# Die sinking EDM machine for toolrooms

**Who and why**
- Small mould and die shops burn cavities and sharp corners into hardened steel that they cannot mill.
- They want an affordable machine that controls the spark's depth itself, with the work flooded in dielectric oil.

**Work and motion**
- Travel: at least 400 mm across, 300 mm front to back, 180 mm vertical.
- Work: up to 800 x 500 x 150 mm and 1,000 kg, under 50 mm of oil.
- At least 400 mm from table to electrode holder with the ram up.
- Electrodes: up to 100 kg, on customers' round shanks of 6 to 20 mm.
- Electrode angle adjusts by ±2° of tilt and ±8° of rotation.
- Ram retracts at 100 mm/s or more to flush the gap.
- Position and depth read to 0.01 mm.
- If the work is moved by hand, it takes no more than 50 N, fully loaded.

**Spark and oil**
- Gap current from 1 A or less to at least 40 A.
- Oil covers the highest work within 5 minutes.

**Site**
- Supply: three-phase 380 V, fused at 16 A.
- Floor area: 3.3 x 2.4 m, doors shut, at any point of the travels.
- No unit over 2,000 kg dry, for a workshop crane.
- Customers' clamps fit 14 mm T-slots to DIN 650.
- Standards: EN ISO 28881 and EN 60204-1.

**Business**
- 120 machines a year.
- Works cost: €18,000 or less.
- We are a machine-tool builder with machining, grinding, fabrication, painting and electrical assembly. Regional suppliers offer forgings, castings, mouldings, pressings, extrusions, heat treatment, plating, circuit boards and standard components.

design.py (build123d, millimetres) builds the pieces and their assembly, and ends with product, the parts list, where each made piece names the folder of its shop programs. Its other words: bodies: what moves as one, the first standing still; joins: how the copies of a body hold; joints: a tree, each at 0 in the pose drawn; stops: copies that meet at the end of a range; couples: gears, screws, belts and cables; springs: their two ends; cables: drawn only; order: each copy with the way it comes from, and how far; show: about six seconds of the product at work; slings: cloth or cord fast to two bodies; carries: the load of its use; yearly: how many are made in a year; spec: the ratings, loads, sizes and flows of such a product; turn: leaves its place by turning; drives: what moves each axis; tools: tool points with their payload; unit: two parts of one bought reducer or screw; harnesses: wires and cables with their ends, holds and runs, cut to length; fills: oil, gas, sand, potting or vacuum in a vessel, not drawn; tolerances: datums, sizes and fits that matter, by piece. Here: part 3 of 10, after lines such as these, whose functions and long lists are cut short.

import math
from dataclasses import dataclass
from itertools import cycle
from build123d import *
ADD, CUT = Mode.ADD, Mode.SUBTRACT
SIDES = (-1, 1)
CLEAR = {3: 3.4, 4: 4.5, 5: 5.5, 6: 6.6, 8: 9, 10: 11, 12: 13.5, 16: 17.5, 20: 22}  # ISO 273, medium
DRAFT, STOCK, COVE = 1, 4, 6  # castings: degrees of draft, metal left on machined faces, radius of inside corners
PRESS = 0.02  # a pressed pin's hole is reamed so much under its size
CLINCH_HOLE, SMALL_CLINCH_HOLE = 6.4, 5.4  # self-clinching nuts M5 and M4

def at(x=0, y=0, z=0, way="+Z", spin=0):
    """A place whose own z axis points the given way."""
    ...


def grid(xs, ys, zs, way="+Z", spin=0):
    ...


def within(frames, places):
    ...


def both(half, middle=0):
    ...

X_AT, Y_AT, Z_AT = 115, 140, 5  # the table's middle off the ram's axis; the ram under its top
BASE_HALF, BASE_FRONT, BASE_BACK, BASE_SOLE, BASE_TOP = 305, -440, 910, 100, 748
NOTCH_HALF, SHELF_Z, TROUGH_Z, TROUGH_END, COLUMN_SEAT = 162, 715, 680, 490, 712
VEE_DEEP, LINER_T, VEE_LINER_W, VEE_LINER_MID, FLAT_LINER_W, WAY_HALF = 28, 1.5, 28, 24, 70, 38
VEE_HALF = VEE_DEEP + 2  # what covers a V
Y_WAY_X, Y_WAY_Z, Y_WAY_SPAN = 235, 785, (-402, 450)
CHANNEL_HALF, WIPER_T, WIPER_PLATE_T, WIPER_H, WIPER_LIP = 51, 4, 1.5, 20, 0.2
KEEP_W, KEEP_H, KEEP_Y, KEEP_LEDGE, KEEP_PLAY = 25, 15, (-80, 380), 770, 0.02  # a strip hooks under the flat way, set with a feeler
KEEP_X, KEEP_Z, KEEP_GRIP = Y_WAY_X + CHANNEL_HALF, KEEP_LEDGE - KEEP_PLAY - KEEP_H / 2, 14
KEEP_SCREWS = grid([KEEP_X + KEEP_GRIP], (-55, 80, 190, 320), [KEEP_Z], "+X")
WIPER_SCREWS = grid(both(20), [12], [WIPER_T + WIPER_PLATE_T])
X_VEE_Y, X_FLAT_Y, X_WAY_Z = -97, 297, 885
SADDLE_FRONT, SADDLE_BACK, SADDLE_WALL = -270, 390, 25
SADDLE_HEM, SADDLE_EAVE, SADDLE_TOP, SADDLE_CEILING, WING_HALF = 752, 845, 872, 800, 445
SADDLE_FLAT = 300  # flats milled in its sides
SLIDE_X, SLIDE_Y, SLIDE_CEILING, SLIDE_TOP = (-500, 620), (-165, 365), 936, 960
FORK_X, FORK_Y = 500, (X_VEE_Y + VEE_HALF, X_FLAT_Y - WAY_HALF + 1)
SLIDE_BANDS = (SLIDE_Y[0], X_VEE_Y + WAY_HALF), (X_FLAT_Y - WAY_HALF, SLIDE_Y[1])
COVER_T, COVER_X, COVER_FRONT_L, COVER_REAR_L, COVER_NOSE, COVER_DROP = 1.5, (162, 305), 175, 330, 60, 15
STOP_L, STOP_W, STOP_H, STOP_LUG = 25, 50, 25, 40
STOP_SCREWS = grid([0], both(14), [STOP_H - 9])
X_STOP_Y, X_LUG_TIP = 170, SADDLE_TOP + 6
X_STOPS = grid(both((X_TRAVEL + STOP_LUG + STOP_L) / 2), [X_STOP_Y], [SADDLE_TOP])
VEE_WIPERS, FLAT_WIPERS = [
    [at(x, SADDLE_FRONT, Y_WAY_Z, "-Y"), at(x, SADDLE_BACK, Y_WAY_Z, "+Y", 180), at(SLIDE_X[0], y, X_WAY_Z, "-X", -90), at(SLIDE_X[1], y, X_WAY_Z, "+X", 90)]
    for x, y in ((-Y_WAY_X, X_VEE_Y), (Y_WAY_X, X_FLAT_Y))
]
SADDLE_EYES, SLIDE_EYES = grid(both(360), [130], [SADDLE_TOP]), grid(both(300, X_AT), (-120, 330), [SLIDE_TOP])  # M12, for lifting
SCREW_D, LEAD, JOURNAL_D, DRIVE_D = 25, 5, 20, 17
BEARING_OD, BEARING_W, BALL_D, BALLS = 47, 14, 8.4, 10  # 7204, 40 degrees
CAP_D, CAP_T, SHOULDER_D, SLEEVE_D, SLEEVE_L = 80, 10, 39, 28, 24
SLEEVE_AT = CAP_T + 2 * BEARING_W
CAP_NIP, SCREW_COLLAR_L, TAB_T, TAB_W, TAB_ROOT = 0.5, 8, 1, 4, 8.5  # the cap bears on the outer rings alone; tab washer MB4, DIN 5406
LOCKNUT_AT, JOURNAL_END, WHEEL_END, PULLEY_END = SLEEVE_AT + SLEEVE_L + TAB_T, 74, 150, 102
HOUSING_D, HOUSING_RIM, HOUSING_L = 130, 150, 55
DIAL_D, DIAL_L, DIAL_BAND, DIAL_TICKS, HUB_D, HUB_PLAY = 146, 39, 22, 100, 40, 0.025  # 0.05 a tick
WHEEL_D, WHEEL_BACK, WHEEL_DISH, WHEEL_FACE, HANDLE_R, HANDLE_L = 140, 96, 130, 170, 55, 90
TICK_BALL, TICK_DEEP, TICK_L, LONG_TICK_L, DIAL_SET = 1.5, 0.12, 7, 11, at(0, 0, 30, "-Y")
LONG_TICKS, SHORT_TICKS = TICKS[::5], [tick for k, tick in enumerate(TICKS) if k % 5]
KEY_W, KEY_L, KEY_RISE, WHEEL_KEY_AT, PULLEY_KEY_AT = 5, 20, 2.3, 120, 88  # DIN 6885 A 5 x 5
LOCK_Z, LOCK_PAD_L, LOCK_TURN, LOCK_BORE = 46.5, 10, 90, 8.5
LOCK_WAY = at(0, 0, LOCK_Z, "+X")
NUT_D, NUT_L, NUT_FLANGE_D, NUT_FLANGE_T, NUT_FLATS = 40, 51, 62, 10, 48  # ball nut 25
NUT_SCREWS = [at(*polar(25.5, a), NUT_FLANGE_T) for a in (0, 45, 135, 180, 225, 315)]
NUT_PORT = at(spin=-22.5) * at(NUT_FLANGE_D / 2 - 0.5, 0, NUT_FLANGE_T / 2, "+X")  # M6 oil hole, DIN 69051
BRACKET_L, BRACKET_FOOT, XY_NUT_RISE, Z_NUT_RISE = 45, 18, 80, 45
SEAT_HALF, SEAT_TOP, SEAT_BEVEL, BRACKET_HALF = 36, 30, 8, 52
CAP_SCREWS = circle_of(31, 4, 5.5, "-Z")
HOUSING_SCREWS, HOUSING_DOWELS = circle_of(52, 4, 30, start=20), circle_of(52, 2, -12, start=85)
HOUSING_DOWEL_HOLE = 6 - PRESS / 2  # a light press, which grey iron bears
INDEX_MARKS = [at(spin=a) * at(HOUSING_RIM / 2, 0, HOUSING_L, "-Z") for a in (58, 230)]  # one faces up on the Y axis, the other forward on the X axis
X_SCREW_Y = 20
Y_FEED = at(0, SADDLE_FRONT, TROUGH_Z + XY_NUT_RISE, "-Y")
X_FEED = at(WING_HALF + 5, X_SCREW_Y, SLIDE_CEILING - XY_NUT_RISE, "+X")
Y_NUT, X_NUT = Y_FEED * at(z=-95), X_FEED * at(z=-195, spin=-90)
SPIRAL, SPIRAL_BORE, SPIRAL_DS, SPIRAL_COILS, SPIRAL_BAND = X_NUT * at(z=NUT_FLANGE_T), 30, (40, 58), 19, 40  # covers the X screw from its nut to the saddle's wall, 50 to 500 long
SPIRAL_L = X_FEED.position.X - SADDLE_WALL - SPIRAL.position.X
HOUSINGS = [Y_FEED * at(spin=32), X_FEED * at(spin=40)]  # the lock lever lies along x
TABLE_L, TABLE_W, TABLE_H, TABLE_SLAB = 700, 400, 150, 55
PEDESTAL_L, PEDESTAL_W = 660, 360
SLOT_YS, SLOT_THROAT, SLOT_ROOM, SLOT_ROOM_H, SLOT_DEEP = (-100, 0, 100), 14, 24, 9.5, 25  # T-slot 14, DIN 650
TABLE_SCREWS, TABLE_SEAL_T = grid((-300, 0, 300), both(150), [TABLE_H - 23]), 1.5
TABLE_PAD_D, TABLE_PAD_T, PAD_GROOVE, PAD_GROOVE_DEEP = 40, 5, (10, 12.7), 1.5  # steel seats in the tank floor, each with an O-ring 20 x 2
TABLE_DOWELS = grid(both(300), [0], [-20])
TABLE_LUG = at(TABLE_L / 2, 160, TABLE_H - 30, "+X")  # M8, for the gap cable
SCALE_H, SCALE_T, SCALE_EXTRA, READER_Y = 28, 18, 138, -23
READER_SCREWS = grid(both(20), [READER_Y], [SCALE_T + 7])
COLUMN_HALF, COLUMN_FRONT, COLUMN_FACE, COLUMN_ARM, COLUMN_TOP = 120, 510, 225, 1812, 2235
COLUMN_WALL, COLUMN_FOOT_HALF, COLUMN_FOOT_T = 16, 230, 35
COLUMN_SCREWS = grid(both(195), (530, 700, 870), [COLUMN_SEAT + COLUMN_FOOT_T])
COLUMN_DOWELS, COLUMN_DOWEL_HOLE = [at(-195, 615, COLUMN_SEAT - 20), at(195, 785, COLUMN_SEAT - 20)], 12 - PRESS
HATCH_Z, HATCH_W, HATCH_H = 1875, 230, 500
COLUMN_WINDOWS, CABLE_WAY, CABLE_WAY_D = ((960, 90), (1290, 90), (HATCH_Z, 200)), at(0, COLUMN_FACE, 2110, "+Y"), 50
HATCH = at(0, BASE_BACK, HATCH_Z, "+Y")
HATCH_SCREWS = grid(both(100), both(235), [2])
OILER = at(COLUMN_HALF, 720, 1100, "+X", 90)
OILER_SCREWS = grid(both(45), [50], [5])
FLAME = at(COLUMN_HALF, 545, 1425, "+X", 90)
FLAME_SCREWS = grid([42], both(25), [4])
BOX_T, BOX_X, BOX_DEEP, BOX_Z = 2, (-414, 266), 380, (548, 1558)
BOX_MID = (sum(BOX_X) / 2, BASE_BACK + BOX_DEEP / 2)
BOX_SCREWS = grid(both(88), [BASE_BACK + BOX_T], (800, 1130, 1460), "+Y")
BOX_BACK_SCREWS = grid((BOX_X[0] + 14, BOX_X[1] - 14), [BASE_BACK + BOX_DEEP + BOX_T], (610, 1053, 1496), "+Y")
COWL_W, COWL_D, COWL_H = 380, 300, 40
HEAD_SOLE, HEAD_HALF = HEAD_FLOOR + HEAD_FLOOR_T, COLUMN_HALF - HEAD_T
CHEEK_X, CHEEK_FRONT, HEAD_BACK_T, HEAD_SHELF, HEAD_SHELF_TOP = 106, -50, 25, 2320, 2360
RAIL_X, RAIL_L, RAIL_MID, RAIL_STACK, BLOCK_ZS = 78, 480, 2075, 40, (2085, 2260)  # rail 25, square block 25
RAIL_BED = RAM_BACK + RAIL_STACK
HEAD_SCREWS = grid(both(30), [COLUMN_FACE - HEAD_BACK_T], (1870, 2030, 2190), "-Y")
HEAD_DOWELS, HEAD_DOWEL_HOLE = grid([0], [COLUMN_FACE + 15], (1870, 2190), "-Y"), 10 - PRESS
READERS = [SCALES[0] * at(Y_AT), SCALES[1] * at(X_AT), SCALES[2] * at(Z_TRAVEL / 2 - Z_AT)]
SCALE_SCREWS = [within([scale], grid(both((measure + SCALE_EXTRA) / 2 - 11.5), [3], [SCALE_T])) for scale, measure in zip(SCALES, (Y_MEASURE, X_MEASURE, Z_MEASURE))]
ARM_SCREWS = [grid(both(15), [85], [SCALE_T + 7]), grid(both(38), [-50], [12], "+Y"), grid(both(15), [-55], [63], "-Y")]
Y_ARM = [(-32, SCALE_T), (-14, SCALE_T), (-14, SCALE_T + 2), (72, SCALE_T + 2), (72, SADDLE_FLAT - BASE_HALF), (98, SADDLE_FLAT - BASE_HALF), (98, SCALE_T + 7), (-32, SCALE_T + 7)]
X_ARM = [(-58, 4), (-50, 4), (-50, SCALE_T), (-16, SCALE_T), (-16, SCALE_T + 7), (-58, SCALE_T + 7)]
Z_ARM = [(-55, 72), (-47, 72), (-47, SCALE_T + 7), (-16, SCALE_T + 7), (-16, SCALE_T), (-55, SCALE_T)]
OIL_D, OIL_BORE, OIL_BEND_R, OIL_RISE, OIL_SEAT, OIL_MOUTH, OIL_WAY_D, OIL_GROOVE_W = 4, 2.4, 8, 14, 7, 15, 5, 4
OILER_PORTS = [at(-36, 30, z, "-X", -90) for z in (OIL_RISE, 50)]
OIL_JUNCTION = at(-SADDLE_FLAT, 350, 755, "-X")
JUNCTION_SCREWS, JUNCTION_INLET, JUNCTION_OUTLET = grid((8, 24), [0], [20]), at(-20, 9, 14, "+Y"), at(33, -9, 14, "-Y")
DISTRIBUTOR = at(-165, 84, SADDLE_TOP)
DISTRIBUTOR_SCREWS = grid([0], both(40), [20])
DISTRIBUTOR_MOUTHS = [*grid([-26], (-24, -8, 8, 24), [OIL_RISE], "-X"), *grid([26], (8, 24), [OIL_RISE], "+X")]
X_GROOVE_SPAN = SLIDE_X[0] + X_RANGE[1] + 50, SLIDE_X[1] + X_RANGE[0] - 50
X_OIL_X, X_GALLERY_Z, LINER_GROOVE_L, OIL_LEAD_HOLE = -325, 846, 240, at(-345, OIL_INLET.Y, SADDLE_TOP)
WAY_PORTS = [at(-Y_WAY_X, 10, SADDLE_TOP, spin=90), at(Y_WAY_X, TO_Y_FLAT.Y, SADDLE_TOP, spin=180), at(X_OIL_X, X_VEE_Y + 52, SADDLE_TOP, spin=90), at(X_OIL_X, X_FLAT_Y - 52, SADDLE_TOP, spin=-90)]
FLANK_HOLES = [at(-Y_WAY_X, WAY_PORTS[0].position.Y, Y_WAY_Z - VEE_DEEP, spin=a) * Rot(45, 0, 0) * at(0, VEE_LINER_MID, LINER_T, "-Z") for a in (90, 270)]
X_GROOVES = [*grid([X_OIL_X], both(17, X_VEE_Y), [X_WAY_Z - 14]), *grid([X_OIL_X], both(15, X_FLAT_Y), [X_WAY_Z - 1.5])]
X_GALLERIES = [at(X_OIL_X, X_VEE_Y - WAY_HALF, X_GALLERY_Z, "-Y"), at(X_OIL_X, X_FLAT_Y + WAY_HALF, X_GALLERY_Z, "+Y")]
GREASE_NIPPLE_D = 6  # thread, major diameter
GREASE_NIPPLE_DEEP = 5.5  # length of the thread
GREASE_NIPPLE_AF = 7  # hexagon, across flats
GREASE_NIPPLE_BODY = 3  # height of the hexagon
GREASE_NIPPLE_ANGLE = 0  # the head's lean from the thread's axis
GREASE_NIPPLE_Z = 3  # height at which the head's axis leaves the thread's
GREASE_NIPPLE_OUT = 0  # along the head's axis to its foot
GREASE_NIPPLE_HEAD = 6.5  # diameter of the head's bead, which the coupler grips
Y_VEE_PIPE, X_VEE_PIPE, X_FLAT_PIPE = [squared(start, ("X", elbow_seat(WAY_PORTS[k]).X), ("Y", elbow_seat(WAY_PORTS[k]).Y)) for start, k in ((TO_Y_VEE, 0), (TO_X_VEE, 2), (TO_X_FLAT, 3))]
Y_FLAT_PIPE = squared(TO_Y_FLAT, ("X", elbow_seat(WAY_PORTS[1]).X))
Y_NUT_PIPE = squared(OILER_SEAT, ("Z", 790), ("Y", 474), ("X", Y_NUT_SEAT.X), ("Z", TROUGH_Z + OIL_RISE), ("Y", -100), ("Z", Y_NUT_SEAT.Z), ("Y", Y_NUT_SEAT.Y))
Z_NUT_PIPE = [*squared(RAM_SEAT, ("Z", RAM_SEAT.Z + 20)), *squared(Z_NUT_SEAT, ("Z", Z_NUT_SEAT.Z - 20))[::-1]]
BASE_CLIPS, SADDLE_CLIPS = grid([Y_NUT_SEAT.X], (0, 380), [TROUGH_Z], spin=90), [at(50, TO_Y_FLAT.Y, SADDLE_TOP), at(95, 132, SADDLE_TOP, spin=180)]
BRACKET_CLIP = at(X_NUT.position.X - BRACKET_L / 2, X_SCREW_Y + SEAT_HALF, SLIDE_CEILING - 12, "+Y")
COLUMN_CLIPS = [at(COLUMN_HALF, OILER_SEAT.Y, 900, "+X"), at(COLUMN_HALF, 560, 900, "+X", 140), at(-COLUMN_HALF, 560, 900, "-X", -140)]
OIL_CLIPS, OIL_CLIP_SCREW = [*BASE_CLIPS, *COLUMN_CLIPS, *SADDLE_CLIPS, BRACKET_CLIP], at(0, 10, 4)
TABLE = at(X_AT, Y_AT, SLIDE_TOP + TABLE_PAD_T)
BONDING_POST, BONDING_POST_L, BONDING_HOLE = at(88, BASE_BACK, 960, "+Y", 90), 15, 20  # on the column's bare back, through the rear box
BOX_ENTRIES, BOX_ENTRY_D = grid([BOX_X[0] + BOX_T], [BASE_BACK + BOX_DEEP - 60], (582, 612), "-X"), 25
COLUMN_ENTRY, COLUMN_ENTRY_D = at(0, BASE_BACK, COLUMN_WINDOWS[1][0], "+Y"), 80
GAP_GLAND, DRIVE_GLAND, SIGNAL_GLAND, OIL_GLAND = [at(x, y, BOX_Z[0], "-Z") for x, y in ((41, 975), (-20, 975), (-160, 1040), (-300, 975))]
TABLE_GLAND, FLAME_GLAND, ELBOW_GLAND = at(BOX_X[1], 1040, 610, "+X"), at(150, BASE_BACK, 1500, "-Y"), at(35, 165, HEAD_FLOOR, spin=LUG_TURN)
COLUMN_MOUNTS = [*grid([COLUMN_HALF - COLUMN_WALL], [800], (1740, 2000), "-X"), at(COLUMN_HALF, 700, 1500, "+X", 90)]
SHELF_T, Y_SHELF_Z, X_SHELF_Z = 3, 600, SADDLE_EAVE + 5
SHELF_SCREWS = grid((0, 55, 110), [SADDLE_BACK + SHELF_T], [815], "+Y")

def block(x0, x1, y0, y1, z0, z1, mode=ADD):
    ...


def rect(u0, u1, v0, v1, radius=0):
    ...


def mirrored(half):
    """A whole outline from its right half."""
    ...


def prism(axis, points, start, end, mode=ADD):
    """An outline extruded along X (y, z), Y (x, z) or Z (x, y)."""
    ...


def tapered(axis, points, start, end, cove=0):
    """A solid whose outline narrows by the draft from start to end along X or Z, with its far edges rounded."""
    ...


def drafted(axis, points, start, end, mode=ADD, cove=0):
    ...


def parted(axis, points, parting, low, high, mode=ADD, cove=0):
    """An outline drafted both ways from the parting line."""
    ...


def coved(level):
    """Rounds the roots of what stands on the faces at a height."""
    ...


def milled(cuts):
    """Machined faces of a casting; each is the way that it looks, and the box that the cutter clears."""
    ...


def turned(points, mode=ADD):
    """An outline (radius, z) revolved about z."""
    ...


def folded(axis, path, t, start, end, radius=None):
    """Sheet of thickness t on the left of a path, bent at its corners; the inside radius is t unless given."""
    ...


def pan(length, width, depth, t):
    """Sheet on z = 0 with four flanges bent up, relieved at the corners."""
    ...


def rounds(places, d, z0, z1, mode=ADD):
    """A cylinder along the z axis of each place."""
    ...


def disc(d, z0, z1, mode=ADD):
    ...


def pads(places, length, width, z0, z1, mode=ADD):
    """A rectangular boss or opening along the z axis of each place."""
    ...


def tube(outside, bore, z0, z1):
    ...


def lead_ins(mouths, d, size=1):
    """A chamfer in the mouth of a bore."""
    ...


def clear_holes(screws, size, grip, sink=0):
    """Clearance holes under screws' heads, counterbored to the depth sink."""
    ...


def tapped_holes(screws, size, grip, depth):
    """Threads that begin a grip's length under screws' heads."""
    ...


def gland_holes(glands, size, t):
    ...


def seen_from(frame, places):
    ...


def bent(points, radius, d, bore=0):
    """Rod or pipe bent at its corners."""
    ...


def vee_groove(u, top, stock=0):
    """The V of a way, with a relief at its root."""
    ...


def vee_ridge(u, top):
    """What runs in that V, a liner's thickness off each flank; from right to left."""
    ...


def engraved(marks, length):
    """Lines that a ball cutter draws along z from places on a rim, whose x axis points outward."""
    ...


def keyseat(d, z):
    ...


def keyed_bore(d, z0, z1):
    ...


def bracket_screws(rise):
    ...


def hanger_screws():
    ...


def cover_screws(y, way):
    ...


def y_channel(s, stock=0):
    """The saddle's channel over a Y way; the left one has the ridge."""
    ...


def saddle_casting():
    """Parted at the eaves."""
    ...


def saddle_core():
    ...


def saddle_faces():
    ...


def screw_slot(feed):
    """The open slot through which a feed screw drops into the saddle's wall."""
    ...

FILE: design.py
def oil_groove(place):
    return rect(*X_GROOVE_SPAN, *both(OIL_GROOVE_W / 2 + 0.25, place.position.Y), OIL_GROOVE_W / 2)


def make_saddle():
    with BuildPart() as saddle:
        saddle_casting()
        add(saddle_core(), mode=CUT)
        milled(saddle_faces())
        for s in SIDES:
            prism("Y", y_channel(s), SADDLE_FRONT, SADDLE_BACK, CUT)
        prism("X", vee_groove(X_VEE_Y, X_WAY_Z), *both(WING_HALF + STOCK), CUT)
        prism("Y", screw_slot(Y_FEED), SADDLE_FRONT, SADDLE_FRONT + SADDLE_WALL + 10, CUT)
        prism("X", screw_slot(X_FEED), X_FEED.position.X - SADDLE_WALL - 10, X_FEED.position.X, CUT)
        for groove in X_GROOVES:  # oil ways
            prism("Z", oil_groove(groove), groove.position.Z, X_WAY_Z, CUT)
            rounds([groove], OIL_GROOVE_W, X_GALLERY_Z - groove.position.Z, 0, CUT)
        rounds(WAY_PORTS[:1], OIL_WAY_D, Y_WAY_Z + 3 - SADDLE_TOP, 0, CUT)
        rounds(WAY_PORTS[1:2], OIL_WAY_D, Y_WAY_Z - SADDLE_TOP, 0, CUT)
        rounds(WAY_PORTS[2:], OIL_GROOVE_W, X_GALLERY_Z - SADDLE_TOP, 0, CUT)
        rounds(FLANK_HOLES, 3, LINER_T - VEE_LINER_MID, 0, CUT)
        rounds(X_GALLERIES, OIL_WAY_D, -94, 0, CUT)
        tapped_holes(X_GALLERIES, 6, -STOCK, 12)
        tapped_holes(WAY_PORTS, 6, 0, 8)
        rounds([OIL_LEAD_HOLE], 14, -80, 0, CUT)
        rounds(within(HOUSINGS, HOUSING_DOWELS), HOUSING_DOWEL_HOLE, -2, 12, CUT)
        tapped_holes(within(HOUSINGS, HOUSING_SCREWS), 8, 30, 17)
        tapped_holes(within(X_STOPS, STOP_SCREWS), 8, STOP_H - 9, 18)
        tapped_holes(SADDLE_EYES, 12, 0, 24)
        tapped_holes(cover_screws(SADDLE_FRONT, "-Y") + cover_screws(SADDLE_BACK, "+Y"), 5, COVER_T, 12)
        tapped_holes(within([DISTRIBUTOR], DISTRIBUTOR_SCREWS), 5, 20, 12)
        tapped_holes(within([OIL_JUNCTION], JUNCTION_SCREWS), 5, 20, 14)
        tapped_holes(within(READERS[:1], ARM_SCREWS[0]), 5, SCALE_T + 7 + BASE_HALF - SADDLE_FLAT, 14)
        tapped_holes(within(READERS[1:2], ARM_SCREWS[1]), 5, 8, 12)
        tapped_holes(within(VEE_WIPERS[:2] + FLAT_WIPERS[:2], WIPER_SCREWS), 4, WIPER_T + WIPER_PLATE_T, 9)
        tapped_holes(within(SADDLE_CLIPS, [OIL_CLIP_SCREW]), 4, 4, 10)
        tapped_holes(SHELF_SCREWS, 6, SHELF_T, 16)
        clear_holes(KEEP_SCREWS, 8, KEEP_GRIP, 5)
    return saddle.part


def slide_soles(stock=0):
    """What is cut away under the slide's two bands, to leave the ridge and the flat."""
    sole, (vee, flat) = X_WAY_Z + LINER_T - stock, [(y0 - 10, y1 + 10) for y0, y1 in SLIDE_BANDS]
    return [(vee[0], SADDLE_EAVE), (vee[1], SADDLE_EAVE), (vee[1], sole), *vee_ridge(X_VEE_Y, X_WAY_Z - stock), (vee[0], sole)], rect(*flat, SADDLE_EAVE, sole)


def slide_casting():
    """Parted at the top."""
    left, right, ceiling, nut = SLIDE_X[0] - STOCK - 1, SLIDE_X[1] + STOCK + 1, SLIDE_CEILING + 3, X_NUT.position.X - BRACKET_L / 2
    front, back = SLIDE_Y[0], SLIDE_Y[1] + STOCK + 1
    fork = [(right, FORK_Y[0], STOCK), (FORK_X, FORK_Y[0], 20), (FORK_X, FORK_Y[1], 20), (right, FORK_Y[1], STOCK)]
    drafted("Z", [(left, front, 12), (right, front, 12), *fork, (right, back, 12), (left, back, 12)], SLIDE_TOP + STOCK, SADDLE_EAVE + 5)
    for sole in slide_soles(STOCK):
        prism("X", sole, left, right, CUT)
    block(left, right, SLIDE_BANDS[0][1] + 10, SLIDE_BANDS[1][0] - 10, SADDLE_EAVE, X_WAY_Z + LINER_T - STOCK, CUT)
    drafted("Z", rect(SLIDE_X[0] + 15, right + 30, X_VEE_Y + WAY_HALF, X_FLAT_Y - WAY_HALF, 12), SADDLE_EAVE, ceiling, CUT, COVE)  # tunnel over the X screw and its dial
    drafted("Z", rect(*both(STOP_LUG / 2 + STOCK, X_AT), *both(STOP_W / 2, X_STOP_Y), 4), ceiling, X_LUG_TIP)
    coved(ceiling)
    drafted("Z", rect(*both(28, nut), *both(40, X_SCREW_Y), 4), ceiling, SLIDE_CEILING - STOCK)


def slide_pockets(y0, y1):
    """Cored from above, between the ribs over a way"""
    ribs = [X_AT + 300 * k for k in (-2, -1, 0, 1)] + [SLIDE_X[1] + 5]
    backs = [y1, y1, y1, FORK_Y[0] if y1 < FORK_Y[1] else y1]
    return [tapered("Z", rect(left + 20, right - 20, y0 + 15, back - 15, 12), SLIDE_TOP + STOCK, X_WAY_Z + 24, COVE) for left, right, back in zip(ribs, ribs[1:], backs)]


def slide_faces():
    (left, right), (front, back), low, high = SLIDE_X, SLIDE_Y, SADDLE_EAVE, SLIDE_TOP + 10
    return [
        ("+Z", left - 10, right + 10, front - 10, back + 10, SLIDE_TOP, high),
        ("-X", left - 10, left, front - 10, back + 10, low, high),
        ("+X", right, right + 10, front - 10, back + 10, low, high),
        ("+Y", left - 10, right + 10, back, back + 10, low, high),
        ("-Z", left - 10, left + 40, SLIDE_BANDS[0][1], SLIDE_BANDS[1][0], low, X_WAY_Z + LINER_T),
        ("-Z", *both(32, X_NUT.position.X - BRACKET_L / 2), *both(44, X_SCREW_Y), low, SLIDE_CEILING),
        *[("-Z", X_AT + s * STOP_LUG / 2, X_AT + s * 70, *both(STOP_W / 2 + 5, X_STOP_Y), low, SADDLE_TOP + STOP_H + 5) for s in SIDES],
    ]


def make_slide():
    with BuildPart() as slide:
        slide_casting()
        for band in SLIDE_BANDS:
            add(slide_pockets(*band), mode=CUT)
        milled(slide_faces())
        for sole in slide_soles():
            prism("X", sole, *SLIDE_X, CUT)
        clear_holes(within([X_NUT], hanger_screws()), 10, 13, 11)
        rounds(within([TABLE], TABLE_SCREWS), 12, -154, -132, CUT)
        rounds(within([TABLE], TABLE_DOWELS), 12 - PRESS / 2, -10, 20, CUT)
        tapped_holes(SLIDE_EYES, 12, 0, 24)
        tapped_holes(SCALE_SCREWS[1], 4, SCALE_T, 9)
        tapped_holes(within(VEE_WIPERS[2:] + FLAT_WIPERS[2:], WIPER_SCREWS), 4, WIPER_T + WIPER_PLATE_T, 9)
    return slide.part


def liner(length, width, grooved=False):
    with BuildPart() as strip:
        block(*both(length / 2), *both(width / 2), 0, LINER_T)
        if grooved:  # once bonded, the slots are its oil grooves
            with BuildSketch():
                SlotOverall(LINER_GROOVE_L, OIL_GROOVE_W)
                with GridLocations(70, 0, 4, 1):
                    SlotOverall(width - 10, OIL_GROOVE_W, rotation=90)
            extrude(amount=LINER_T, mode=CUT)
    return strip.part


def make_y_vee_liner():
    return liner(SADDLE_BACK - SADDLE_FRONT, VEE_LINER_W, grooved=True)


def make_y_flat_liner():
    return liner(SADDLE_BACK - SADDLE_FRONT, FLAT_LINER_W, grooved=True)


def make_x_vee_liner():
    return liner(SLIDE_X[1] - SLIDE_X[0], VEE_LINER_W)


def make_x_flat_liner():
    return liner(SLIDE_X[1] - SLIDE_X[0], FLAT_LINER_W)


def wiper(t, gap, vee):
    """Its edge follows the way at a gap."""
    root, half = gap * math.sqrt(2) - VEE_DEEP, VEE_HALF if vee else WAY_HALF
    with BuildPart() as leaf:
        prism("Z", mirrored([*[(3, root + 3), (gap - root, gap)] * vee, (half, gap), (half, WIPER_H, 3)]), 0, t)
        clear_holes(WIPER_SCREWS, 4, WIPER_T + WIPER_PLATE_T)
    return leaf.part


def make_vee_wiper():
    return wiper(WIPER_T, -WIPER_LIP, True)


def make_flat_wiper():
    return wiper(WIPER_T, -WIPER_LIP, False)


def make_vee_wiper_plate():
    return wiper(WIPER_PLATE_T, 2, True)


def make_flat_wiper_plate():
    return wiper(WIPER_PLATE_T, 2, False)


def make_travel_stop():
    with BuildPart() as stop:
        block(*both(STOP_L / 2), *both(STOP_W / 2), 0, STOP_H)
        clear_holes(STOP_SCREWS, 8, STOP_H - 9, 9)
    return stop.part


def make_keep_strip():
    with BuildPart() as strip:  # holds the saddle down when table and full tank overhang the V
        block(KEEP_X - KEEP_W, KEEP_X, *KEEP_Y, *both(KEEP_H / 2, KEEP_Z))
        tapped_holes(KEEP_SCREWS, 8, KEEP_GRIP, KEEP_W)
    return strip.part


def way_cover(length, nose, hand):
    """A hood over a Y way that reaches from y = 0 toward -y, with a tab for its screws on the inner cheek."""
    inner, outer = COVER_X
    with BuildPart() as cover:
        folded("Y", [(outer, SADDLE_HEM), (outer, SADDLE_EAVE), (inner, SADDLE_EAVE), (inner, SADDLE_HEM)], COVER_T, nose - length, 0)
        block(inner, inner + COVER_T, -5, 0, SADDLE_HEM, SADDLE_EAVE - 8, CUT)
        folded("Z", [(inner + COVER_T, -5), (inner + COVER_T, 0), (inner - 24, 0)], COVER_T, SADDLE_HEM, SADDLE_EAVE - 10)
        for x in (inner, outer - COVER_T) if nose else ():
            prism("X", [(nose - length, SADDLE_HEM), (nose - length, SADDLE_EAVE - 3.5), (COVER_T - length, SADDLE_EAVE - COVER_DROP - 2), (COVER_T - length, SADDLE_HEM)], x, x + COVER_T)
        clear_holes(cover_screws(0, "-Y"), 5, COVER_T)
        if hand < 0:
            mirror(about=Plane.YZ, mode=Mode.REPLACE)
    return cover.part


def make_front_way_cover_left():
    return way_cover(COVER_FRONT_L, COVER_NOSE, -1)


def make_front_way_cover_right():
    return way_cover(COVER_FRONT_L, COVER_NOSE, 1)


def make_rear_way_cover_left():
    return way_cover(COVER_REAR_L, 0, 1)


def make_rear_way_cover_right():
    return way_cover(COVER_REAR_L, 0, -1)


def make_way_cover_nose():
    with BuildPart() as nose:
        folded("X", [(COVER_NOSE - 0.4, SADDLE_EAVE), (0, SADDLE_EAVE - COVER_DROP), (0, SADDLE_HEM)], COVER_T, *both((COVER_X[1] - COVER_X[0]) / 2))
    return nose.part


def table_casting():
    """Moulded face down, parted at the face."""
    under = TABLE_H - TABLE_SLAB
    drafted("Z", rect(*both(TABLE_L / 2 + STOCK + 1), *both(TABLE_W / 2 + STOCK + 1), 4), TABLE_H + STOCK, under)
    drafted("Z", rect(*both(PEDESTAL_L / 2 + 2), *both(PEDESTAL_W / 2 + 2), 22), under, -STOCK)
    coved(under)
    pocket = [(7, 7, 12), (255, 7, 20), (278, 24, 20), (315, 24, 12), (315, 128, 12), (278, 128, 12), (278, 165, 12), (22, 165, 12), (22, 128, 20), (7, 100, 20)]  # it leaves bosses for the screws and dowels
    for sx in SIDES:
        for sy in SIDES:
            drafted("Z", [(sx * x, sy * y, radius) for x, y, radius in pocket], -STOCK, under + 12, CUT, COVE)


def table_faces():
    x, y, z = both(TABLE_L / 2 + 10), both(TABLE_W / 2 + 10), (-10, TABLE_H + 10)
    return [("-Z", *x, *y, z[0], 0), ("+Z", *x, *y, TABLE_H, z[1]), ("-X", x[0], -TABLE_L / 2, *y, *z), ("+X", TABLE_L / 2, x[1], *y, *z), ("-Y", *x, y[0], -TABLE_W / 2, *z), ("+Y", *x, TABLE_W / 2, y[1], *z)]


def tee_slot(y):
    floor, throat, room = TABLE_H - SLOT_DEEP, SLOT_THROAT / 2, SLOT_ROOM / 2
    return [(y + u, z) for u, z in mirrored([(room, floor), (room, floor + SLOT_ROOM_H), (throat, floor + SLOT_ROOM_H), (throat, TABLE_H - 1), (throat + 2, TABLE_H + 1)])]


def make_table():
    with BuildPart() as table:
        table_casting()
        milled(table_faces())
        for y in SLOT_YS:
            prism("X", tee_slot(y), *both(TABLE_L / 2), CUT)
        clear_holes(within(TABLE_SCREWS, [at(z=-TABLE_SEAL_T)]), 12, TABLE_H, TABLE_SLAB)
        tapped_holes([TABLE_LUG], 8, 0, 16)
        rounds(TABLE_DOWELS, 12, 0, 44, CUT)
    return table.part

def make_table_pad():
    with BuildPart() as pad:  # all are ground to one height
        tube(TABLE_PAD_D, CLEAR[12], -TABLE_PAD_T, 0)
        turned(rect(*PAD_GROOVE, -PAD_GROOVE_DEEP, 0), CUT)
    return pad.part


# ======== Lubrication


def make_oil_junction():
    with BuildPart() as junction:
        block(-40, 38, *both(9), 8, 20)
        block(0, 38, *both(9), 0, 8)
        clear_holes(JUNCTION_SCREWS, 5, 20)
        rounds([JUNCTION_INLET, JUNCTION_OUTLET], OIL_D, -8, 0, CUT)
    return junction.part


def make_oil_distributor():
    with BuildPart() as distributor:
        block(*both(9), *both(48), 0, 20)
        rounds(DISTRIBUTOR_MOUTHS, 10, -17, 8)
        rounds(DISTRIBUTOR_MOUTHS, OIL_D, 0, 8, CUT)
        rounds(DISTRIBUTOR_MOUTHS, OIL_BORE, -26, 0, CUT)
        rounds([at(z=OIL_RISE, way="+Y")], OIL_WAY_D, -28, 28, CUT)
        clear_holes(DISTRIBUTOR_SCREWS, 5, 20)
    return distributor.part


def make_oil_elbow():
    mouth = [at(z=OIL_RISE, way="+X")]
    with BuildPart() as elbow:
        disc(6, -5, 0)
        prism("Z", rect(*both(4.5), *both(4.5), 1.5), 0, OIL_RISE + 5)
        rounds(mouth, 8, 0, OIL_MOUTH)
        rounds(mouth, OIL_D, OIL_SEAT, OIL_MOUTH, CUT)
        rounds(mouth, OIL_BORE, 0, OIL_SEAT, CUT)
        disc(3, -5, OIL_RISE + 2, CUT)
    return elbow.part


def make_oil_clip():
    with BuildPart() as clip:
        prism("X", [(-5, 0), (15, 0), (15, 4), (5, 4), (5, OIL_RISE + 5, 4), (-5, OIL_RISE + 5, 4)], -5, 5)
        block(-5, 5, *both(OIL_D / 2), 0, OIL_RISE, CUT)
        rounds([at(z=OIL_RISE, way="+X")], OIL_D, -5, 5, CUT)
        clear_holes([OIL_CLIP_SCREW], 4, 4)
    return clip.part


def make_grease_nipple_nipple():
    lean = math.radians(GREASE_NIPPLE_ANGLE)
    along = (math.sin(lean), 0, math.cos(lean))
    with BuildPart() as nipple:
        Cylinder(GREASE_NIPPLE_D / 2, GREASE_NIPPLE_DEEP, align=(Align.CENTER, Align.CENTER, Align.MAX))
        chamfer(nipple.edges().group_by(Axis.Z)[0], 0.6)
        with BuildSketch():
            RegularPolygon(GREASE_NIPPLE_AF / 2, 6, major_radius=False, rotation=30)  # a flat faces +x
        extrude(amount=GREASE_NIPPLE_BODY)
        with BuildSketch(Plane(origin=(0, 0, GREASE_NIPPLE_Z), x_dir=(along[2], 0, -along[0]), z_dir=(0, -1, 0))):  # half the head
            f = GREASE_NIPPLE_OUT
            Polygon((0, 0), (3, 0), (3, f), (2.45, f + 1.4), (2.45, f + 2.8), (GREASE_NIPPLE_HEAD / 2, f + 3.8), (GREASE_NIPPLE_HEAD / 2, f + 4.9), (1.6, f + 7.5), (0, f + 7.5), align=None)
        revolve(axis=Axis((0, 0, GREASE_NIPPLE_Z), along))
        with Locations(Plane(origin=(0, 0, GREASE_NIPPLE_Z), x_dir=(along[2], 0, -along[0]), z_dir=along).offset(GREASE_NIPPLE_OUT + 7.5)):
            Cylinder(1, 1, mode=Mode.SUBTRACT)
            with Locations((0, 0, -0.9)):
                Sphere(0.9)  # the ball that closes it
        with Locations((0, 0, -GREASE_NIPPLE_DEEP)):
            Cylinder(1.25, GREASE_NIPPLE_DEEP + GREASE_NIPPLE_Z, align=(Align.CENTER, Align.CENTER, Align.MIN), mode=Mode.SUBTRACT)
    return nipple.part


def oil_pipe(corners):
    with BuildPart() as pipe:
        bent(corners, OIL_BEND_R, OIL_D, OIL_BORE)
    return pipe.part


def make_y_vee_pipe():
    return oil_pipe(Y_VEE_PIPE)


def make_y_flat_pipe():
    return oil_pipe(Y_FLAT_PIPE)


def make_x_vee_pipe():
    return oil_pipe(X_VEE_PIPE)


def make_x_flat_pipe():
    return oil_pipe(X_FLAT_PIPE)


def make_y_nut_pipe():
    return oil_pipe(Y_NUT_PIPE)


def make_z_nut_pipe():
    return oil_pipe(Z_NUT_PIPE)


def make_oiler():
    with BuildPart() as oiler:
        block(*both(55), 35, 65, 0, 5)
        prism("Y", rect(*both(36), 0, 80, 8), -70, 65)
        rounds([at(0, 65, 42, "+Y")], 12, 0, 45)
        rounds([at(0, 112, 42, "+X")], 16, -35, 35)
        clear_holes(OILER_SCREWS, 6, 5)
        tapped_holes(OILER_PORTS, 6, 0, 8)
    return oiler.part


# ======== Feed screws, handwheels and scales


def make_ball_screw(thread, end, key_at):
    with BuildPart() as screw:
        turned([(0, CAP_T - thread), (SCREW_D / 2 - 1, CAP_T - thread), (SCREW_D / 2, CAP_T - thread + 1), (SCREW_D / 2, CAP_T), (JOURNAL_D / 2, CAP_T), (JOURNAL_D / 2, JOURNAL_END), (DRIVE_D / 2 - 0.01, JOURNAL_END), (DRIVE_D / 2 - 0.01, end), (0, end)])
        disc(SLEEVE_D, CAP_T - SCREW_COLLAR_L, CAP_T)
        disc(JOURNAL_D + PRESS, CAP_T, CAP_T + 2 * BEARING_W - 1)  # bearing seat, m5
        block(TAB_ROOT - 0.2, JOURNAL_D, *both(TAB_W / 2), LOCKNUT_AT - 2 * TAB_T, JOURNAL_END, CUT)
        keyseat(DRIVE_D, key_at)
        if end > PULLEY_END:
            disc(6, end - 16, end, CUT)
    return screw.part


def make_spiral_cover():
    """Its small end is centred by the heads of the nut's screws, its large end by a spigot in the wall's slot."""
    small, large = SPIRAL_DS
    with BuildPart() as cover:
        for k in range(SPIRAL_COILS):
            share = k / (SPIRAL_COILS - 1)
            disc(small + share * (large - small), share * (SPIRAL_L - SPIRAL_BAND), SPIRAL_L)
        disc(SPIRAL_BORE + 1.8, SPIRAL_L, SPIRAL_L + 8)
        disc(SPIRAL_BORE, 0, SPIRAL_L + 8, CUT)
        turned([(0, 2), (small / 2 - 2, 2), (large / 2 - 2, SPIRAL_L - SPIRAL_BAND), (large / 2 - 2, SPIRAL_L - 2), (0, SPIRAL_L - 2)], CUT)
    return cover.part


def make_ball_nut():
    with BuildPart() as nut:
        disc(NUT_FLANGE_D, 0, NUT_FLANGE_T)
        block(*both(NUT_FLANGE_D / 2), *both(NUT_FLATS / 2), 0, NUT_FLANGE_T, Mode.INTERSECT)
        disc(NUT_D - 0.03, NUT_FLANGE_T - NUT_L, 0)
        disc(SCREW_D, -NUT_L, NUT_L, CUT)
        clear_holes(NUT_SCREWS, 6, NUT_FLANGE_T)
        pads([NUT_PORT], NUT_FLANGE_T, 14, 0, 1, CUT)
        tapped_holes([NUT_PORT], 6, 0, 8)
        rounds([NUT_PORT], 3, -NUT_FLANGE_D / 2, 0, CUT)
    return nut.part


def nut_seat(rise):
    """Nut housing 25, whose sole lies rise under the screw's axis."""
    prism("Z", mirrored([(SEAT_HALF, -rise), (SEAT_HALF, SEAT_TOP - SEAT_BEVEL), (SEAT_HALF - SEAT_BEVEL, SEAT_TOP)]), -BRACKET_L, 0)
    disc(NUT_D, -BRACKET_L, 0, CUT)
    lead_ins([at()], NUT_D)
    tapped_holes(NUT_SCREWS, 6, NUT_FLANGE_T, 14)


def footed_nut_bracket(rise):
    with BuildPart() as bracket:
        prism("Z", mirrored([(BRACKET_HALF, -rise), (BRACKET_HALF, BRACKET_FOOT - rise), (SEAT_HALF, BRACKET_FOOT - rise, 9), (SEAT_HALF, 0)]), -BRACKET_L, 0)
        nut_seat(rise)
        clear_holes(bracket_screws(rise), 8, BRACKET_FOOT, 10)
    return bracket.part


def make_y_nut_bracket():
    return footed_nut_bracket(XY_NUT_RISE)


def make_z_nut_bracket():
    return footed_nut_bracket(Z_NUT_RISE)


def make_x_nut_bracket():
    with BuildPart() as bracket:
        nut_seat(XY_NUT_RISE)
        tapped_holes(hanger_screws(), 10, 13, 22)
        tapped_holes(seen_from(X_NUT, [BRACKET_CLIP * OIL_CLIP_SCREW]), 4, 4, 10)
    return bracket.part


def make_bearing_outer():
    with BuildPart() as ring:
        tube(BEARING_OD, 38.5, 0, BEARING_W)
        with Locations(at(z=BEARING_W / 2)):
            Torus((BEARING_OD + JOURNAL_D) / 4, BALL_D / 2 + 0.03, mode=CUT)
    return ring.part


def make_bearing_inner():
    with BuildPart() as ring:
        tube(29, JOURNAL_D, 0, BEARING_W)
        with Locations(at(z=BEARING_W / 2)), PolarLocations((BEARING_OD + JOURNAL_D) / 4, BALLS, 18):
            Sphere(BALL_D / 2)
    return ring.part


def make_bearing_cap():
    with BuildPart() as cap:
        tube(CAP_D, SHOULDER_D, 0, CAP_T - CAP_NIP)
        tube(BEARING_OD - 0.2, SHOULDER_D, CAP_T - CAP_NIP, CAP_T)
        clear_holes(CAP_SCREWS, 5, CAP_T, 5.5)
    return cap.part


def make_bearing_sleeve():
    with BuildPart() as sleeve:
        tube(SLEEVE_D, JOURNAL_D + 0.05, 0, SLEEVE_L)
        lead_ins([at(way="-Z"), at(z=SLEEVE_L)], JOURNAL_D, 0.5)
    return sleeve.part


def make_lock_nut():
    with BuildPart() as nut:
        tube(32, JOURNAL_D, 0, 6)
        pads([at(spin=90 * k) * at(16) for k in range(4)], 4, 4, 0, 6, CUT)
    return nut.part


def make_tab_washer():
    tab = TAB_W - 0.1
    with BuildPart() as washer:  # one tab lies in the screw's slot, and one is bent into the nut's
        tube(29, JOURNAL_D + 0.1, -TAB_T, 0)
        block(TAB_ROOT, 15.1, *both(tab / 2), -TAB_T, 0)
        block(15.1 - TAB_T, 15.1, *both(tab / 2), 0, 3)
        pads([at(spin=360 * k / 11) * at(16) for k in range(1, 11)], 4, tab, -TAB_T, 0)
    return washer.part


def make_bearing_housing():
    recess = CAP_D / 2 + 0.5
    with BuildPart() as housing:
        turned([(recess, 0), (HOUSING_D / 2, 0), (HOUSING_D / 2, 28), (HOUSING_RIM / 2, 38), (HOUSING_RIM / 2, HOUSING_L, 2), (SHOULDER_D / 2, HOUSING_L), (SHOULDER_D / 2, SLEEVE_AT), (BEARING_OD / 2, SLEEVE_AT), (BEARING_OD / 2, CAP_T), (recess, CAP_T)])
        lead_ins([at(z=CAP_T, way="-Z")], BEARING_OD)
        clear_holes(HOUSING_SCREWS, 8, 30, HOUSING_L)
        rounds(HOUSING_DOWELS, HOUSING_DOWEL_HOLE, 12, 26, CUT)
        rounds(HOUSING_DOWELS, CLEAR[8], 26, 12 + HOUSING_L, CUT)
        tapped_holes(CAP_SCREWS, 5, 4.5, 11)
        rounds([LOCK_WAY], LOCK_BORE, 0, 22, CUT)
        rounds([LOCK_WAY], 10, 22, 50, CUT)
        rounds([LOCK_WAY], CLEAR[10], 50, HOUSING_RIM / 2, CUT)
        engraved(INDEX_MARKS, LONG_TICK_L)
    return housing.part


def make_dial():
    with BuildPart() as dial:
        turned([(50, 0), (DIAL_D / 2, 0), (DIAL_D / 2, DIAL_BAND), (DIAL_D / 2 - 2, DIAL_BAND + 2), (DIAL_D / 2 - 2, DIAL_L, 1), (HUB_D / 2, DIAL_L), (HUB_D / 2, 19), (50, 19)])
        lead_ins([at(z=DIAL_L)], HUB_D, 0.5)
        rounds([DIAL_SET], 6, 0, 38, CUT)
        rounds([DIAL_SET], CLEAR[6], 38, DIAL_D / 2, CUT)
        engraved(SHORT_TICKS, TICK_L)
        engraved(LONG_TICKS, LONG_TICK_L)
    return dial.part


def wheel_dish(stock=0):
    """The dish round the boss, which stays as cast; from the rim inward."""
    return [(44 + 0.15 * stock, WHEEL_FACE + stock), (38, WHEEL_DISH, 5), (22, WHEEL_DISH, 5), (19 - 0.15 * stock, WHEEL_END + stock), (0, WHEEL_END + stock)]


def wheel_hollow(stock=0):
    """The hollow in its back, from the hub outward"""
    return [(24 - 0.1 * stock, WHEEL_BACK - stock), (26, WHEEL_DISH - 14, 5), (46, WHEEL_DISH - 14, 5), (48 + 0.1 * stock, WHEEL_BACK - stock)]


def make_handwheel():
    hub, rim = HUB_D / 2 - HUB_PLAY, WHEEL_D / 2
    with BuildPart() as wheel:
        turned([(0, JOURNAL_END), (hub, JOURNAL_END, 1), (hub, WHEEL_BACK), *wheel_hollow(), (rim - 2, WHEEL_BACK, 3), (rim - 2, WHEEL_DISH + 4), (rim, WHEEL_DISH + 8), (rim, WHEEL_FACE, 6), *wheel_dish()])
        keyed_bore(DRIVE_D, JOURNAL_END, WHEEL_END)
        rounds([at(HANDLE_R)], 8, WHEEL_FACE - 18, WHEEL_FACE, CUT)
    return wheel.part


def make_wheel_handle():
    with BuildPart() as handle:
        turned([(0, -14), (4, -14), (4, 0), (8, 0), (8, 14), (12, 60, 60), (11, HANDLE_L, 4), (5, HANDLE_L), (5, HANDLE_L - 3), (0, HANDLE_L - 3)])
    return handle.part


def make_key():
    with BuildPart() as key:
        prism("X", rect(*both(KEY_W / 2), *both(KEY_L / 2), 2.4), -3, 2)
    return key.part


def make_lock_pad():
    with BuildPart() as pad:
        disc(8.3, 0, LOCK_PAD_L)
    return pad.part


def make_lock_lever():
    with BuildPart() as lever:
        turned([(0, LOCK_PAD_L), (5, LOCK_PAD_L), (5, 70), (9, 70), (9, 94, 3), (0, 94)])
        prism("Y", [(0, 80), (58, 94, 2), (58, 103, 2), (0, 92)], -5, 5)
    return lever.part


def make_scale(measure):
    half = (measure + SCALE_EXTRA) / 2
    with BuildPart() as housing:
        prism("X", rect(*both(SCALE_H / 2), 0, SCALE_T, 1), -half, half)
        clear_holes(grid(both(half - 11.5), [3], [SCALE_T]), 4, SCALE_T)
        block(*both(half - 30), -SCALE_H / 2, 0, 6, 12, CUT)
    return housing.part


def make_reader():
    with BuildPart() as reader:
        block(*both(28), *both(8, READER_Y), 1, SCALE_T)
        block(*both(20), READER_Y, -0.1, 6.1, 11.9)
        tapped_holes(READER_SCREWS, 4, 7, 12)
    return reader.part


def reader_arm(section, half, screws, grip):
    with BuildPart() as arm:
        prism("X", section, -half, half)
        clear_holes(READER_SCREWS, 4, 7)
        clear_holes(screws, 5, grip)
    return arm.part


def make_y_reader_arm():
    return reader_arm(Y_ARM, 28, ARM_SCREWS[0], SCALE_T + 7 + BASE_HALF - SADDLE_FLAT)


def make_x_reader_arm():
    return reader_arm(X_ARM, 46, ARM_SCREWS[1], 8)


def make_z_reader_arm():
    return reader_arm(Z_ARM, 28, ARM_SCREWS[2], 8)


# ======== Column and rear box


def column_casting():
    """Moulded on its side, parted down the middle."""
    front, face, back, arm, top = COLUMN_FRONT - 2, COLUMN_FACE - STOCK - 4, BASE_BACK + STOCK + 2, COLUMN_ARM - 2, COLUMN_TOP + 1
    foot_top = COLUMN_SEAT + COLUMN_FOOT_T + 2 * STOCK
    parted("X", [(front, COLUMN_SEAT, 12), (back, COLUMN_SEAT, 12), (back, 2208, 18), (824, 2208, 8), (816, top, 12), (face, top, 10), (face, arm, 10), (front - 60, arm, 20), (front, arm - 60, 20)], 0, *both(COLUMN_HALF), cove=COVE)
    parted("X", rect(COLUMN_FRONT - 19, back + 1, COLUMN_SEAT - 2 * STOCK, foot_top, 6), 0, *both(COLUMN_FOOT_HALF))
    prism("Y", mirrored([(COLUMN_HALF + 24, foot_top - 3), (COLUMN_HALF + 3, foot_top + 1, 12), (COLUMN_HALF - 1, foot_top + 24)]), front + 10, back - 10)


def column_openings(reach):
    """Where the core comes out: foot, cable way, and the windows in the back, which take the lifting sling"""
    prism("Z", rect(*both(65), COLUMN_FRONT + 66, BASE_BACK - 66, 64), COLUMN_SEAT - reach, 1460)
    for z, half in COLUMN_WINDOWS:
        prism("Y", rect(*both(70), *both(half, z), 69), BASE_BACK - COLUMN_WALL - 10, BASE_BACK + reach)
    rounds([CABLE_WAY], CABLE_WAY_D, -reach, 40)


def column_core(reach=0):
    front, back, arm, roof = COLUMN_FRONT + COLUMN_WALL, BASE_BACK - COLUMN_WALL, COLUMN_ARM + COLUMN_WALL, COLUMN_TOP - COLUMN_WALL
    with BuildPart(mode=Mode.PRIVATE) as core:  # three rooms between diaphragms
        for room in (
            rect(front, back, COLUMN_SEAT + COLUMN_FOOT_T, 1090, 15), rect(front, back, 1104, 1420, 15),
            [(front, 1434, 15), (back, 1434, 15), (back, 2190, 15), (810, 2190, 10), (802, roof, 10), (COLUMN_FACE + 32, roof, 15), (COLUMN_FACE + 32, arm, 15), (front - 68, arm, 30), (front, arm - 68, 30)],
        ):
            parted("X", room, 0, *both(COLUMN_HALF - COLUMN_WALL), cove=COVE)
        column_openings(reach)
    return core.part


def column_faces():
    x, low, high = both(COLUMN_FOOT_HALF + 10), COLUMN_SEAT - 20, COLUMN_TOP + 10
    return [
        ("-Z", *x, COLUMN_FRONT - 30, BASE_BACK + 20, low, COLUMN_SEAT),
        ("+Y", *x, BASE_BACK, BASE_BACK + 20, low, high),
        ("-Y", *x, COLUMN_FACE - 20, COLUMN_FACE, COLUMN_ARM - 10, high),
        *[("+Z", s * (COLUMN_HALF + 30), end, COLUMN_FRONT - 30, BASE_BACK + 20, COLUMN_SEAT + COLUMN_FOOT_T, high) for s, end in zip(SIDES, x)],
    ]


def make_column():
    with BuildPart() as column:
        column_casting()
        add(column_core(), mode=CUT)
        milled(column_faces())
        clear_holes(COLUMN_SCREWS, 20, COLUMN_FOOT_T)
        rounds(COLUMN_DOWELS, COLUMN_DOWEL_HOLE, 20, 20 + COLUMN_FOOT_T, CUT)
        rounds(HEAD_DOWELS, HEAD_DOWEL_HOLE, -3, 15, CUT)
        tapped_holes(HEAD_SCREWS, 16, HEAD_BACK_T, 40)
        tapped_holes(BOX_SCREWS, 8, BOX_T, COLUMN_WALL + COVE)
        tapped_holes([BONDING_POST], 6, 0, 11)
        tapped_holes(within([HATCH], HATCH_SCREWS), 5, 2, 10)
        tapped_holes(within([OILER], OILER_SCREWS), 6, 5, COLUMN_WALL)
        tapped_holes(within([FLAME], FLAME_SCREWS) + within(COLUMN_CLIPS, [OIL_CLIP_SCREW]), 4, 4, 10)
        tapped_holes(COLUMN_MOUNTS, 4, 0, COLUMN_WALL)
    return column.part


def make_column_hatch():
    with BuildPart() as hatch:
        prism("Z", rect(*both(HATCH_W / 2), *both(HATCH_H / 2), 6), 0, 2)
        clear_holes(HATCH_SCREWS, 5, 2)
    return hatch.part


def make_flame_sensor():
    with BuildPart() as sensor:
        prism("X", [(-40, 0), (40, 0), (40, 52, 18), (-40, 60, 4)], -33, 30)
        block(30, 50, *both(35), 0, 4)
        rounds([at(-33, -15, 30, "+X")], 20, 0, 3, CUT)
        clear_holes(FLAME_SCREWS, 4, 4)
    return sensor.part


def make_rear_box():
    (left, right), back = BOX_X, BASE_BACK + BOX_DEEP
    with BuildPart() as box:
        folded("Z", [(left + 25, back), (left, back), (left, BASE_BACK), (right, BASE_BACK), (right, back), (right - 25, back)], BOX_T, *BOX_Z)
        pads(grid(range(left + 14, -COLUMN_HALF - 20, 9), [BASE_BACK], [BOX_Z[1] - 27], "+Y"), 4, 16, 0, BOX_T, CUT)  # vents
        rounds(BOX_ENTRIES, BOX_ENTRY_D, 0, BOX_T, CUT)
        rounds([COLUMN_ENTRY], COLUMN_ENTRY_D, 0, BOX_T, CUT)
        rounds([BONDING_POST], BONDING_HOLE, 0, BOX_T, CUT)
        gland_holes([TABLE_GLAND], 25, BOX_T)
        gland_holes([FLAME_GLAND], 16, BOX_T)
        clear_holes(BOX_SCREWS, 8, BOX_T)
        rounds(BOX_BACK_SCREWS, CLINCH_HOLE, -2 * BOX_T, -BOX_T, CUT)
    return box.part


def make_rear_box_end():
    with BuildPart() as end:
        pan(BOX_X[1] - BOX_X[0] - 2 * BOX_T, BOX_DEEP - 2 * BOX_T, 16, BOX_T)
        pads(grid(range(-60, 201, 20), [0], [0]), 6, 120, 0, BOX_T, CUT)  # vents
    return end.part


def make_rear_box_floor():
    with BuildPart() as floor:
        add(make_rear_box_end())
        gap, *others = seen_from(at(*BOX_MID, BOX_Z[0]), [GAP_GLAND, DRIVE_GLAND, SIGNAL_GLAND, OIL_GLAND])
        gland_holes([gap], 32, BOX_T)
        gland_holes(others, 20, BOX_T)
    return floor.part


def make_rear_box_back():
    with BuildPart() as back:
        prism("Y", rect(*BOX_X, *BOX_Z, 4), BASE_BACK + BOX_DEEP, BASE_BACK + BOX_DEEP + BOX_T)
        clear_holes(BOX_BACK_SCREWS, 5, BOX_T)
    return back.part


def make_rear_box_cowl():
    with BuildPart() as cowl:
        pan(COWL_W, COWL_D, COWL_H, BOX_T)
        pads(grid(range(-150, 151, 20), [-COWL_D / 2], [22], "+Y"), 6, 18, 0, BOX_T, CUT)  # vents to the rear
    return cowl.part


# ======== Head


def head_casting():
    """Moulded on its side, parted down the middle."""
    side = HEAD_HALF + STOCK
    parted("X", rect(CHEEK_FRONT - 2, COLUMN_FACE + STOCK + 2, HEAD_SOLE - STOCK - 2, HEAD_SHELF_TOP + STOCK + 2, 5), 0, *both(side))
    for s in SIDES:
        for z0, z1 in ((HEAD_SOLE + 28, RAIL_MID - 7), (RAIL_MID + 7, HEAD_SHELF)):
            drafted("X", rect(RAIL_BED + 25, COLUMN_FACE - HEAD_BACK_T, z0, z1, 12), s * side, s * 64, CUT, COVE)


def head_core(reach=10):
    """The room of the ram, and the channel of its screw."""
    with BuildPart(mode=Mode.PRIVATE) as core:
        prism("Z", mirrored([(CHEEK_X - STOCK, CHEEK_FRONT - reach), (CHEEK_X - STOCK, RAIL_BED - 2 * STOCK, 8), (50, RAIL_BED - 2 * STOCK, 4), (50, COLUMN_FACE - HEAD_BACK_T - 3, 7)]), HEAD_SOLE - reach, HEAD_SHELF - STOCK)
        fillet(core.edges().group_by(Axis.Z)[-1].filter_by_position(Axis.Y, CHEEK_FRONT, COLUMN_FACE), COVE)
    return core.part


def head_faces():
    x, y, z = both(HEAD_HALF + 10), (CHEEK_FRONT - 10, COLUMN_FACE + 10), (HEAD_SOLE - 10, HEAD_SHELF_TOP + 10)
    return [
        ("+Y", *x, COLUMN_FACE, y[1], *z), ("-Z", *x, *y, z[0], HEAD_SOLE), ("+Z", *x, *y, HEAD_SHELF_TOP, z[1]), ("-X", x[0], -HEAD_HALF, *y, *z), ("+X", HEAD_HALF, x[1], *y, *z),
        ("-Y", *both(CHEEK_X), y[0], RAIL_BED - 4, z[0], HEAD_SHELF),
        ("-Y", -RAIL_X - 11.5, CHEEK_X, y[0], RAIL_BED, z[0], HEAD_SHELF),  # leaves the shoulder of the master rail
    ]
